We sell charcoal grills and accessories through garden and household shops. For next season we need a hand-held grill basket for sausages, so that the cook can turn all of them in one movement.

1. Volume is 100,000 a year. The packed basket should cost us no more than €3.00 to make.
2. It holds four sausages, each 18 to 25 mm thick and 100 to 130 mm long, 0.5 kg in all at most. It must not pierce them, and none may fall out when the basket is turned over.
3. It opens by at least 150°, so that sausages can be laid in from above.
4. It locks shut over that whole range of thickness. The cook wears a grill glove, and locking or releasing should take no more than 25 N. Nothing may come off and get lost.
5. Held out by its handle with 0.5 kg of food, it keeps less than 1 mm of lasting sag. The holding hand stays at least 170 mm from the cooking area.
6. The cooking area reaches about 300 °C. The basket is used outdoors, gets wet and is washed often. It must meet the food contact rules of (EC) 1935/2004.
7. It weighs no more than 230 g, so that it is easy to turn with one hand.
8. Empty and shut, it fits our carton cell: 560 mm long, 95 mm wide and 35 mm deep.
9. It hangs from the hooks on our displays and grills, which are up to 15 mm thick.
10. Our works makes wire goods. There is no budget for moulding or casting dies, and seasonal staff without fitting skills do the assembly.

---

## What the loads and limits say

**Carrying.** The food weighs 5 N and sits at the middle of the cooking area. The basket is held at the far end, so the handle bends most where it enters the grip.

**Turning.** Halfway through a turn the basket stands on edge. Sausages that lie across the handle then point straight down and can slide out, so they need a light squeeze.

**Locking.** Sausages differ by 7 mm in thickness. A lock with one fixed closing height does not suit them all.

**Packing.** The 95 mm width and 35 mm depth shape the basket more than the length does.

## Layout, weighed at the brief's limits

| Choice | Taken | Alternative | Why it loses |
|---|---|---|---|
| Sausages | across the handle | along the handle | 4 × 25 mm is 100 mm before any wire; the limit is 95 mm |
| Grids | facing waves, one pocket per sausage | flat grids | nothing keeps the sausages apart |
| Pocket height | about 16.5 mm, squeezing | 25 mm, for the thickest | an 18 mm sausage is loose; with the ribs as far outside the sides as here, the depth also grows from 30.8 to about 39 mm |
| Hinge | loose coil round both front bars | eyes bent into the lid's wire | lid and base need different frames, which works against the €3.00 |
| Lock | sliding collar on a slope | hook or bail | it closes at one height only |
| Grip | one bar sprung between the handle wires | two halves, riveted | more pieces, and a fitting job for seasonal staff |

The length adds up from the front: 6.8 mm of coil, 168.8 mm of grid, 194.2 mm to keep the hand away, 115 mm of grip and 21.6 mm of hanging eye. That makes 506 mm.

## Four pockets from one frame shape

Each grid is a wire frame, 170 × 83 mm, with two ribs across its end bars. The frame's sides and the ribs carry waves at 33 mm pitch. One frame turned over makes the other, so the works bends 200,000 of a single shape.

Shut, the front bars lie 9 mm apart between axes and the rear bars 4 mm. The lid therefore tilts by 1.7°. Each frame's waves take up half of that, which keeps the pockets alike: 16.5 to 17.0 mm high between the sides. The frames touch at six dips, three a side, and these separate the sausages.

An 18 mm sausage is squeezed with about 2.2 N, an estimate still to be tested. At 130 mm long it weighs about 0.34 N, so on edge it needs a friction of 0.34 / (2 × 2.2) = 0.08. There are no end stops.

The ribs stand 21 to 24 mm apart at the pockets. They catch the middle of a thin sausage when it sags, but do not squeeze it.

## A handle that must spring, not set

Each grid's ribs run on backward and join in a hairpin. The long one is the handle, and its bend is the hanging eye. The short one is the lid's handle.

Food gives 5 N × 279 mm = 1,400 N·mm at the front of the grip, and the basket's own weight adds about 300. Two 3.2 mm wires have a section modulus of 2 × 3.22 = 6.4 mm³, so the stress is about 265 MPa. Annealed 304 stainless yields at about 230 MPa and would take a set. Cold-drawn 304 wire, ordered to at least 690 MPa, does not from this load alone. The grip's clamp bends the same wires sideways; its stress has yet to be worked out and added.

Wire of 4 mm would droop less, but it raises the two loops from 105 to 164 g and the basket to about 254 g. The limit is 230 g. Chromed mild steel is cheaper, but the sliding collar wears the plating and the wire then rusts.

## A hinge that goes on last

The coil has a bore of 11.5 mm. The shut front bars measure 9 + 2.4 = 11.4 mm over their outsides, so they nearly fill it and the front pocket squeezes like the rest. The open middle turns leave 6 mm gaps for the bars. The end turns are closed to 0.1 mm, so the coil does not screw itself off. It lies between the ribs with about 5.5 mm of float.

## A lock for thick and thin

The short loop slopes down on to the long one: 1.7° from the lid's tilt, and 2.1° more behind a kink 190 mm from the front bar. The collar slides forward over its round tip and draws the two together. At a friction of 0.15 steel holds on slopes up to 8.5°, so 3.8° does not push the collar back. Fat on the wires lowers the friction; 0.07 is still enough, and greasy wires belong in the test of the hold. With thick sausages it simply tightens sooner.

The short loop is overbent by 4° and presses on the collar even when the basket is empty. The collar is free about 100 mm back from its locked place. It cannot come off, because its opening is 12 mm high and the grip is 18 mm thick.

## Wood held by the wire

Without moulding dies, the grip is a beech bar with a groove along each edge. The handle wires spring into the grooves. The eye is bent 0.5 mm a side narrower than the wood lets it sit and clamps the rear end. A waist in the wires, overbent by 5°, clamps the front.

Very dry wood shrinks and loosens that hold, and beyond 194 − 170 = 24 mm of slip the hand would be too near the fire. Both handle wires are therefore nipped 1 mm in front of the seated grip, from 3.2 to 4.2 mm high, and cannot enter the 3.4 mm grooves there. The press tool holds their undersides, so the metal only rises and the collar still passes. Being upright, the nips do not weaken the handle under the food's weight.

## Pieces and how they are made

| Piece | No. | Material | Process | What it asks of the shape |
|---|---|---|---|---|
| Frame | 2 | 304 wire, cold-drawn, 2.4 mm | bent from coil, butt-welded, polished with its grid | inside radii of one wire or more; joint on a straight bar |
| Long loop, short loop | 1 each | 304 wire, cold-drawn, 3.2 mm | bent from coil, tips chamfered, polished with the grid; long loop nipped at assembly | straight lands where the end bars cross |
| Hinge coil | 1 | 301 spring wire, 1 mm | wound, tumbled | gaps wider than the frame wire |
| Collar | 1 | 304 strip, 0.8 mm | beaded and parted in a die, wrapped round a mandrel, butt-welded, tumbled, polished | one thickness; seam underneath |
| Grip | 1 | beech, oiled | crosscut from planed strip, grooved one edge at a time | grooves of one section, open at both ends |

Wire, strip and planed beech are bought as stock. No finished parts are bought, and there are no screws or rivets.

## Putting it together

1. Weld each frame to its loop at four crossings, then polish both grids.
2. Pass the collar over the eye on to the long loop.
3. Spring the grip in at mid-span, where the wires spread most easily, and push it back toward the eye. The collar is now captive. Nip both handle wires in front of the grip with one press stroke.
4. Draw the collar back to the grip, lay the lid on the base and wind the coil round both front bars like a key ring.
5. Push the collar forward.

## Check against the brief

1. **Cost:** not costed. One frame shape, stock wire and no fasteners serve it. Material, work and packing must be added up against €3.00 before release.
2. **Food:** missed in part. Four pockets, no points inside. The hold on edge and the squeeze on 25 mm sausages are to be tested. A sausage that shrinks below about 17 mm can be loose, and an 18 mm one gets there by losing 1 mm. Before release the waves in the frames' sides must be lower, by as much as a grilling test shows; thick sausages then load the lock more.
3. **Opening:** met, 241° against 150°, with the basket held in the air.
4. **Lock:** the force is missed in part. Estimates are 9 to 17 N on 18 mm sausages, but 16 to 28 N on 22 mm and 22 to 40 N on 25 mm if the collar is pushed right home. On 25 mm sausages it locks 43 mm short of home with 9 to 16 N. The instructions therefore tell the cook to stop pushing as soon as the collar holds the lid. That does not cure the miss: the short loop must be made softer, until the collar goes home with 25 N or less. Releasing runs down the slope, so it takes less than locking to the same place. Lower pockets bring that point nearer the short loop's tip, so whether the collar still catches it on 25 mm sausages is to be tested. The hold is to be tested: the lid can slip off its dips, and the spring force on an empty basket then falls from about 22 to 5 N. The collar is captive; the grip's hold in dry wood is to be tested.
5. **Sag:** to be tested; the load takes 265 of the handle's 690 MPa, without the clamp's share. The nose droops about 27 mm under full load and springs back. **Hand distance:** met, 194 mm where 170 mm is asked. The locked collar is only 8 mm from the grid, so it needs the glove.
6. **Heat, washing, food contact:** to be tested.
7. **Mass:** met, about 195 g of the 230 g allowed.
8. **Carton:** met, 506 × 83 × 30.8 mm in a cell of 560 × 95 × 35 mm.
9. **Hook:** met, 18.4 mm clear between grip and eye for hooks of 15 mm.
10. **Works:** no moulding or casting dies needed. Assembly by seasonal staff, with its press stroke for the nips, is to be tested.

Two weak spots remain. Very dry wood shrinks and loosens the grip, so a tight collar could draw it forward; the nips stop it after 1 mm, but it stays loose while the wood is dry. And a side wire that catches on the grill bends at a pull of roughly 40 N. Both stay open: the waist needs enough overbend for dry wood, and the frame a thicker wire if pulls in use reach that force.

The model does not yet have two changes due before release: the waves in its frames' sides are still the higher ones, and its short loop is still the stiffer one. It also draws the collar's seam open by 0.1 mm, not yet welded.

design.py (build123d, millimetres) builds the pieces and their assembly, and ends with product, the parts list, where each made piece names the folder of its shop programs. Its other words: bodies: what moves as one, the first standing still; joins: how the copies of a body hold; joints: a tree, each at 0 in the pose drawn; after: joints that move first; holds_by: the pair that keeps a setting, or hand, or load; flexible: thin and springy; stops: copies that meet at the end of a range; order: each copy with the way it comes from, and how far; show: about six seconds of the product at work; stands: false if it is held, hung or bolted down; slack: loose by nature, but captive; bends: pressed aside as the other moves; in_place: wound, tied or threaded where it sits; carries: the load of its use; yearly: how many are made in a year; spec: the ratings, loads, sizes and flows of such a product; aside: pushed off its place meanwhile.

FILE: design.py
"""Sausage grill basket: two wavy wire grids, a coil hinge, a sliding collar and a beech grip."""
from math import asin, atan2, cos, degrees, hypot, radians, sin, sqrt, tan

from build123d import *


# Frames. x runs from the front bar toward the grip; a wire piece's +z points out of the basket.
FRAME_WIRE = 2.4
GRID_LENGTH, GRID_WIDTH, CORNER_R = 170, 83, 3.6
BAR_SPAN, SIDE_SPAN = GRID_LENGTH - FRAME_WIRE, GRID_WIDTH - FRAME_WIRE
FRONT_LAND, REAR_LAND = 18, 10  # level runs of a side before its ramps to the outer crests
FRONT_GAP, REAR_GAP = 9, 4  # between the axes of the two frames' end bars, when shut

# Waves: one crest for each sausage
POCKETS, WAVE_PITCH = 4, 33
FIRST_CREST = (BAR_SPAN - (POCKETS - 1) * WAVE_PITCH) / 2
POCKET, SIDE_CREST_R, SIDE_R = 16.5, 8, 6  # POCKET: the clear height between the shut sides
RAMP_R = 12  # the sides' ramps and outer crests are rounder
RIB_WAVE, RIB_CREST_R, RIB_TROUGH_R = 7.4, 10, 5

# Handle loops, whose legs run on as the ribs
LOOP_WIRE, LEG_SPAN = 3.2, 30
LONG_REACH, SHORT_REACH = 498, 275  # front bar to the crown of each loop
TIP_OVERHANG, TIP_CHAMFER = 2.5, 0.4
SET_DOWN = 0.4  # crossed wires sink into each other at a weld
RIB_LIFT = (FRAME_WIRE + LOOP_WIRE) / 2 - SET_DOWN
KINK_X = 190  # from here the short loop slopes down on to the long one
CROWN_RISE = 2.43  # its crown above the long legs' axis, when it rests on them
KINK_FREE = 4  # degrees of overbend: the short loop springs against the collar even when the lid slips off the dips

# Hinge coil: open turns between two closed ends; the shut front bars just fill its bore
COIL_WIRE, COIL_D = 1, 12.5
COIL_END, COIL_MIDDLE = (1.25, 1.1), (2.5, 7)  # turns, pitch
COIL_RUNS = [COIL_END, COIL_MIDDLE, COIL_END]
COIL_LENGTH = sum(turns * pitch for turns, pitch in COIL_RUNS)

# Collar; width, height and radius are inside
COLLAR_X, COLLAR_LENGTH, COLLAR_WIDTH, COLLAR_HEIGHT, COLLAR_R = 177, 11, 37, 12, 5
COLLAR_T = 0.8  # stock strip
SEAM_GAP = 0.1
BEADS, BEAD_PITCH = 4, 6  # pressed into the floor
BEAD_LENGTH, BEAD_WIDTH, BEAD_HEIGHT = 6, 1, 0.5

# Grip
GRIP_X, GRIP_LENGTH, GRIP_WIDTH, GRIP_THICK, GRIP_EDGE_R = 363, 115, 34, 18, 4
GROOVE_WIDTH = 3.4  # round-bottomed, and wide enough for a leg to slide in it
GROOVE_DEPTH = (GRIP_WIDTH - LEG_SPAN + LOOP_WIRE) / 2
PINCH = 0.5  # the eye is bent so much narrower a side than the wood lets it sit, and clamps the grip's rear end
WAIST_X, WAIST_FREE = 340, 5  # the long legs are overbent to a waist here by so many degrees, and clamp its front end
NIP_LENGTH, NIP_HEIGHT, NIP_THICK = 4, 4.2, 2.1  # the long legs are nipped taller than the grooves, so the grip cannot slip forward
NIP_RISE = 0.6  # the nips' middle above the legs' axis: the metal only rises, and the collar still passes
NIP_X = GRIP_X - 1 - NIP_LENGTH

# Shut, the base lies on its ribs, and the lid rests on all six dips of the base's sides
LEG_Z = RIB_WAVE + LOOP_WIRE / 2
BASE_Z = LEG_Z + RIB_LIFT
LID_Z = BASE_Z + FRONT_GAP
LID_TILT = asin((FRONT_GAP - REAR_GAP) / BAR_SPAN)
CROWN_DROP = FRONT_GAP + 2 * RIB_LIFT - SHORT_REACH * sin(LID_TILT) - CROWN_RISE
COIL_Z = LID_Z + (FRAME_WIRE + COIL_WIRE - COIL_D) / 2  # it hangs on the lid's front bar

# The long legs nest in the collar's lower corners; its upper corners press the short legs down
NEST = sqrt((COLLAR_R - LOOP_WIRE / 2) ** 2 - (COLLAR_R - (COLLAR_WIDTH - LEG_SPAN) / 2) ** 2)
COLLAR_Z = LEG_Z + NEST + COLLAR_HEIGHT / 2 - COLLAR_R


def wave(y, z, height, crest_r, trough_r):
    """Corners (x, y, z, bend radius) of one wavy run, whose troughs lie at z."""
    run, radii = WAVE_PITCH / 2, crest_r + trough_r
    flank = asin(radii / hypot(run, radii - height)) - atan2(radii - height, run)  # tangent to crest and trough
    low = z - trough_r * (1 / cos(flank) - 1)
    crest, trough = (low + run * tan(flank), crest_r), (low, trough_r)
    return [(FIRST_CREST + i * run, y, *(trough if i % 2 else crest)) for i in range(2 * POCKETS - 1)]


def both_sides(corners):
    return corners + [(x, -y, z, r) for x, y, z, r in reversed(corners)]


def frame_route():
    y = SIDE_SPAN / 2
    level = wave(y, (FRAME_WIRE - FRONT_GAP) / 2, POCKET / 2, SIDE_CREST_R, SIDE_R)
    first, *inner, last = [(x, y, z + x * tan(LID_TILT / 2), r) for x, y, z, r in level]  # each frame takes up half the tilt: the pockets are alike
    side = [(0, y, 0, CORNER_R), (FRONT_LAND, y, 0, RAMP_R), (*first[:3], RAMP_R), *inner,
            (*last[:3], RAMP_R), (BAR_SPAN - REAR_LAND, y, 0, RAMP_R), (BAR_SPAN, y, 0, CORNER_R)]
    butt = (BAR_SPAN, 0, 0, 0)  # the ring is butt welded midway between the ribs and dressed flush
    return both_sides([butt, *reversed(side)])


def rib_route():
    y = LEG_SPAN / 2
    waves = wave(y, 0, RIB_WAVE, RIB_CREST_R, RIB_TROUGH_R)
    top, low = waves[0][2], waves[1][2]
    foot = FIRST_CREST - WAVE_PITCH / 2 * top / (top - low)
    return [(-TIP_OVERHANG, y, 0, 0), (foot, y, 0, RIB_TROUGH_R), *waves, (BAR_SPAN - foot, y, 0, RIB_TROUGH_R)]


def long_route():
    y = LEG_SPAN / 2 - PINCH
    return both_sides([*rib_route(), (WAIST_X, y, 0, RIB_CREST_R), (LONG_REACH, y, 0, y)])


def short_route():
    y = LEG_SPAN / 2
    return both_sides([*rib_route(), (KINK_X, y, 0, RIB_CREST_R), (SHORT_REACH, y, -CROWN_DROP, y)])


def bent_wire(route, diameter, tip_chamfer=0):
    """Round wire along a route, with each corner bent to its radius."""
    points = [Vector(corner[:3]) for corner in route]
    with BuildPart() as wire:
        with BuildLine():
            here = points[0]
            for before, corner, after, (*_, radius) in zip(points, points[1:], points[2:], route[1:]):
                way_in, way_out = (corner - before).normalized(), (after - corner).normalized()
                lead = radius * tan(radians(way_in.get_angle(way_out)) / 2)
                if here != corner - way_in * lead:
                    Line(here, corner - way_in * lead)
                here = corner + way_out * lead
                TangentArc(corner - way_in * lead, here, tangent=way_in)
            Line(here, points[-1])
        with BuildSketch(Plane(points[0], z_dir=points[1] - points[0])):
            Circle(diameter / 2)
        sweep()
        if tip_chamfer:
            chamfer(wire.faces().filter_by(GeomType.PLANE).edges(), tip_chamfer)
    return wire.part


def make_frame():
    return bent_wire(frame_route(), FRAME_WIRE)


def make_long_loop():
    y = LEG_SPAN / 2 - PINCH
    with BuildPart() as loop:
        add(bent_wire(long_route(), LOOP_WIRE, TIP_CHAMFER))
        with BuildSketch(Plane.YZ.offset(NIP_X)):  # the round section gives way to the nipped one
            with Locations((-y, 0), (y, 0)):
                Circle(LOOP_WIRE)
        extrude(amount=NIP_LENGTH, mode=Mode.SUBTRACT)
        with BuildSketch(Plane.YZ.offset(NIP_X)):
            with Locations((-y, -NIP_RISE), (y, -NIP_RISE)):
                SlotOverall(NIP_HEIGHT, NIP_THICK, rotation=90)
        extrude(amount=NIP_LENGTH)
    return loop.part


def make_short_loop():
    return bent_wire(short_route(), LOOP_WIRE, TIP_CHAMFER)


def make_hinge_coil():
    with BuildPart() as coil:
        with BuildLine() as path:
            z, turned = -COIL_LENGTH / 2, 0
            for turns, pitch in COIL_RUNS:
                add(Edge.make_helix(pitch, turns * pitch, COIL_D / 2, center=(0, 0, z)).rotate(Axis.Z, 360 * turned))
                z, turned = z + turns * pitch, turned + turns
        with BuildSketch(path.wire() ^ 0):
            Circle(COIL_WIRE / 2)
        sweep(is_frenet=True)
    return coil.part


def make_collar():
    with BuildPart() as collar:
        with BuildSketch(Plane.YZ):
            RectangleRounded(COLLAR_WIDTH + 2 * COLLAR_T, COLLAR_HEIGHT + 2 * COLLAR_T, COLLAR_R + COLLAR_T)
            RectangleRounded(COLLAR_WIDTH, COLLAR_HEIGHT, COLLAR_R, mode=Mode.SUBTRACT)
            Rectangle(SEAM_GAP, COLLAR_HEIGHT, align=(Align.CENTER, Align.MAX), mode=Mode.SUBTRACT)
        extrude(amount=COLLAR_LENGTH)
        for depth, mode in ((0, Mode.ADD), (COLLAR_T, Mode.SUBTRACT)):
            with BuildSketch(Plane(origin=(COLLAR_LENGTH / 2, 0, -COLLAR_HEIGHT / 2 - depth))):
                with GridLocations(0, BEAD_PITCH, 1, BEADS):
                    Rectangle(BEAD_LENGTH + 2 * BEAD_HEIGHT, BEAD_WIDTH + 2 * BEAD_HEIGHT)
            extrude(amount=BEAD_HEIGHT, taper=45, mode=mode)
    return collar.part


def make_grip():
    with BuildPart() as grip:
        with BuildSketch(Plane.YZ):
            RectangleRounded(GRIP_WIDTH, GRIP_THICK, GRIP_EDGE_R)
            with GridLocations(GRIP_WIDTH, 0, 2, 1):
                SlotOverall(2 * GROOVE_DEPTH, GROOVE_WIDTH, mode=Mode.SUBTRACT)
        extrude(amount=GRIP_LENGTH)
    return grip.part


if __name__ == "__main__":
    frame = make_frame()
    base = Pos(0, 0, BASE_Z) * Rot(180, 0, 0)
    lid = Pos(0, 0, LID_Z) * Rot(0, degrees(LID_TILT), 0)
    assembly = Compound(children=[
        base * frame,  # Frame-1
        base * Pos(0, 0, RIB_LIFT) * make_long_loop(),  # Long loop-1
        lid * frame,  # Frame-2
        lid * Pos(0, 0, RIB_LIFT) * make_short_loop(),  # Short loop-1
        Pos(0, 0, COIL_Z) * Rot(90, 0, 0) * make_hinge_coil(),  # Hinge coil-1
        Pos(COLLAR_X, 0, COLLAR_Z) * make_collar(),  # Collar-1
        Pos(GRIP_X, 0, LEG_Z) * make_grip(),  # Grip-1
    ])

COLLAR_FORWARD = BAR_SPAN + FRAME_WIRE / 2 - COLLAR_X
COLLAR_BACK = GRIP_X - COLLAR_X - COLLAR_LENGTH
COLLAR_CLEAR = 110  # drawn back so far, it has left the short loop
GRIP_ENTRY = (BAR_SPAN + LONG_REACH - GRIP_LENGTH) / 2
LID_OPEN = 241  # held in the air, the lid swings over until its ribs meet the base's front bar
STAINLESS = {"material": "stainless steel 304", "finish": "polished stainless steel"}  # frames and loops: cold-drawn wire, ASTM A580 condition B, yield 690 MPa

product = {
    "name": "Sausage grill basket",
    "yearly": 100000,
    "pieces": {
        "Frame": {"folder": "frame", **STAINLESS},
        "Long loop": {"folder": "long_loop", "flexible": True, **STAINLESS},  # only its long legs spring, apart for the grip
        "Short loop": {"folder": "short_loop", "flexible": True, **STAINLESS},  # the lock's spring; the lid's frame gives with it
        "Hinge coil": {"folder": "hinge_coil", **STAINLESS, "material": "stainless spring steel 301"},
        "Collar": {"folder": "collar", **STAINLESS},
        "Grip": {"folder": "grip", "material": "beech", "finish": "beech"},
    },
    "bodies": {"base": ["Frame-1", "Long loop-1", "Grip-1", "Hinge coil-1"], "lid": ["Frame-2", "Short loop-1"], "collar": ["Collar-1"]},
    "joins": [
        ["Frame-1", "Long loop-1", "weld"],  # four cross-wire resistance welds on the butt-welded ring
        ["Frame-2", "Short loop-1", "weld"],  # likewise
        ["Grip-1", "Long loop-1", "clamp"],  # the legs spring over the lips, and squeeze the wood between the grooves' floors
        ["Hinge coil-1", "Frame-1", "linked"],  # it floats round both front bars, between the ribs
    ],
    "joints": [
        {"name": "collar", "type": "slide", "on": "base", "moves": "collar", "at": [COLLAR_X, 0, LEG_Z], "axis": [1, 0, 0],
         "range": [COLLAR_FORWARD, COLLAR_BACK], "holds_by": ["Collar-1", "Short loop-1"]},  # thick food wedges it sooner; off the short loop it hangs loose
        {"name": "lid", "type": "hinge", "on": "base", "moves": "lid", "at": [0, 0, LID_Z], "axis": [0, -1, 0],
         "range": [0, LID_OPEN], "after": {"collar": COLLAR_CLEAR}, "holds_by": "hand", "slack": True},  # its bar also floats in the coil
    ],
    "stops": [
        {"joint": "collar", "at": COLLAR_FORWARD, "between": ["Collar-1", "Frame-1"]},
        {"joint": "collar", "at": COLLAR_BACK, "between": ["Collar-1", "Grip-1"]},
        {"joint": "lid", "at": 0, "between": ["Frame-2", "Frame-1"]},
        {"joint": "lid", "at": LID_OPEN, "between": ["Short loop-1", "Frame-1"]},
    ],
    "bends": [["Short loop-1", "Collar-1"]],
    "order": [
        {"put": ["Long loop-1"]},
        {"put": ["Frame-1"], "from": [0, 0, 1], "travel": 30},
        {"group": "lid", "steps": [{"put": ["Frame-2"]}, {"put": ["Short loop-1"], "from": [0, 0, 1], "travel": 30}]},
        {"put": ["Collar-1"], "from": [1, 0, 0], "travel": LONG_REACH - COLLAR_X + 10},
        {"put": ["Grip-1"], "path": [[GRIP_ENTRY - GRIP_X, 0, 0], [0, 0, 30]]},  # in at mid-span, where the legs spread, then back to the eye; only then are the legs nipped
        {"put": ["@lid"], "from": [0, 0, 1], "travel": 40, "aside": {"Collar-1": [COLLAR_CLEAR, 0, 0]}},
        {"put": ["Hinge coil-1"], "in_place": "wound"},  # wound on like a key ring
    ],
    "show": [
        {"move": {"collar": COLLAR_CLEAR}, "seconds": 1.2},
        {"move": {"lid": 150}, "seconds": 1.8},
        {"move": {"lid": 0}, "seconds": 1.8},
        {"move": {"collar": 0}, "seconds": 1.2},
    ],
    "stands": False,  # in use it is held by the grip
    "carries": [{"on": ["Long loop-1", "Frame-1"], "newtons": 5}],  # the food
    "spec": {"size": [500, GRID_WIDTH, None], "grams": 195, "use": "held, outdoor, wet", "loads": [{"joint": "collar", "newtons": 25}]},
}
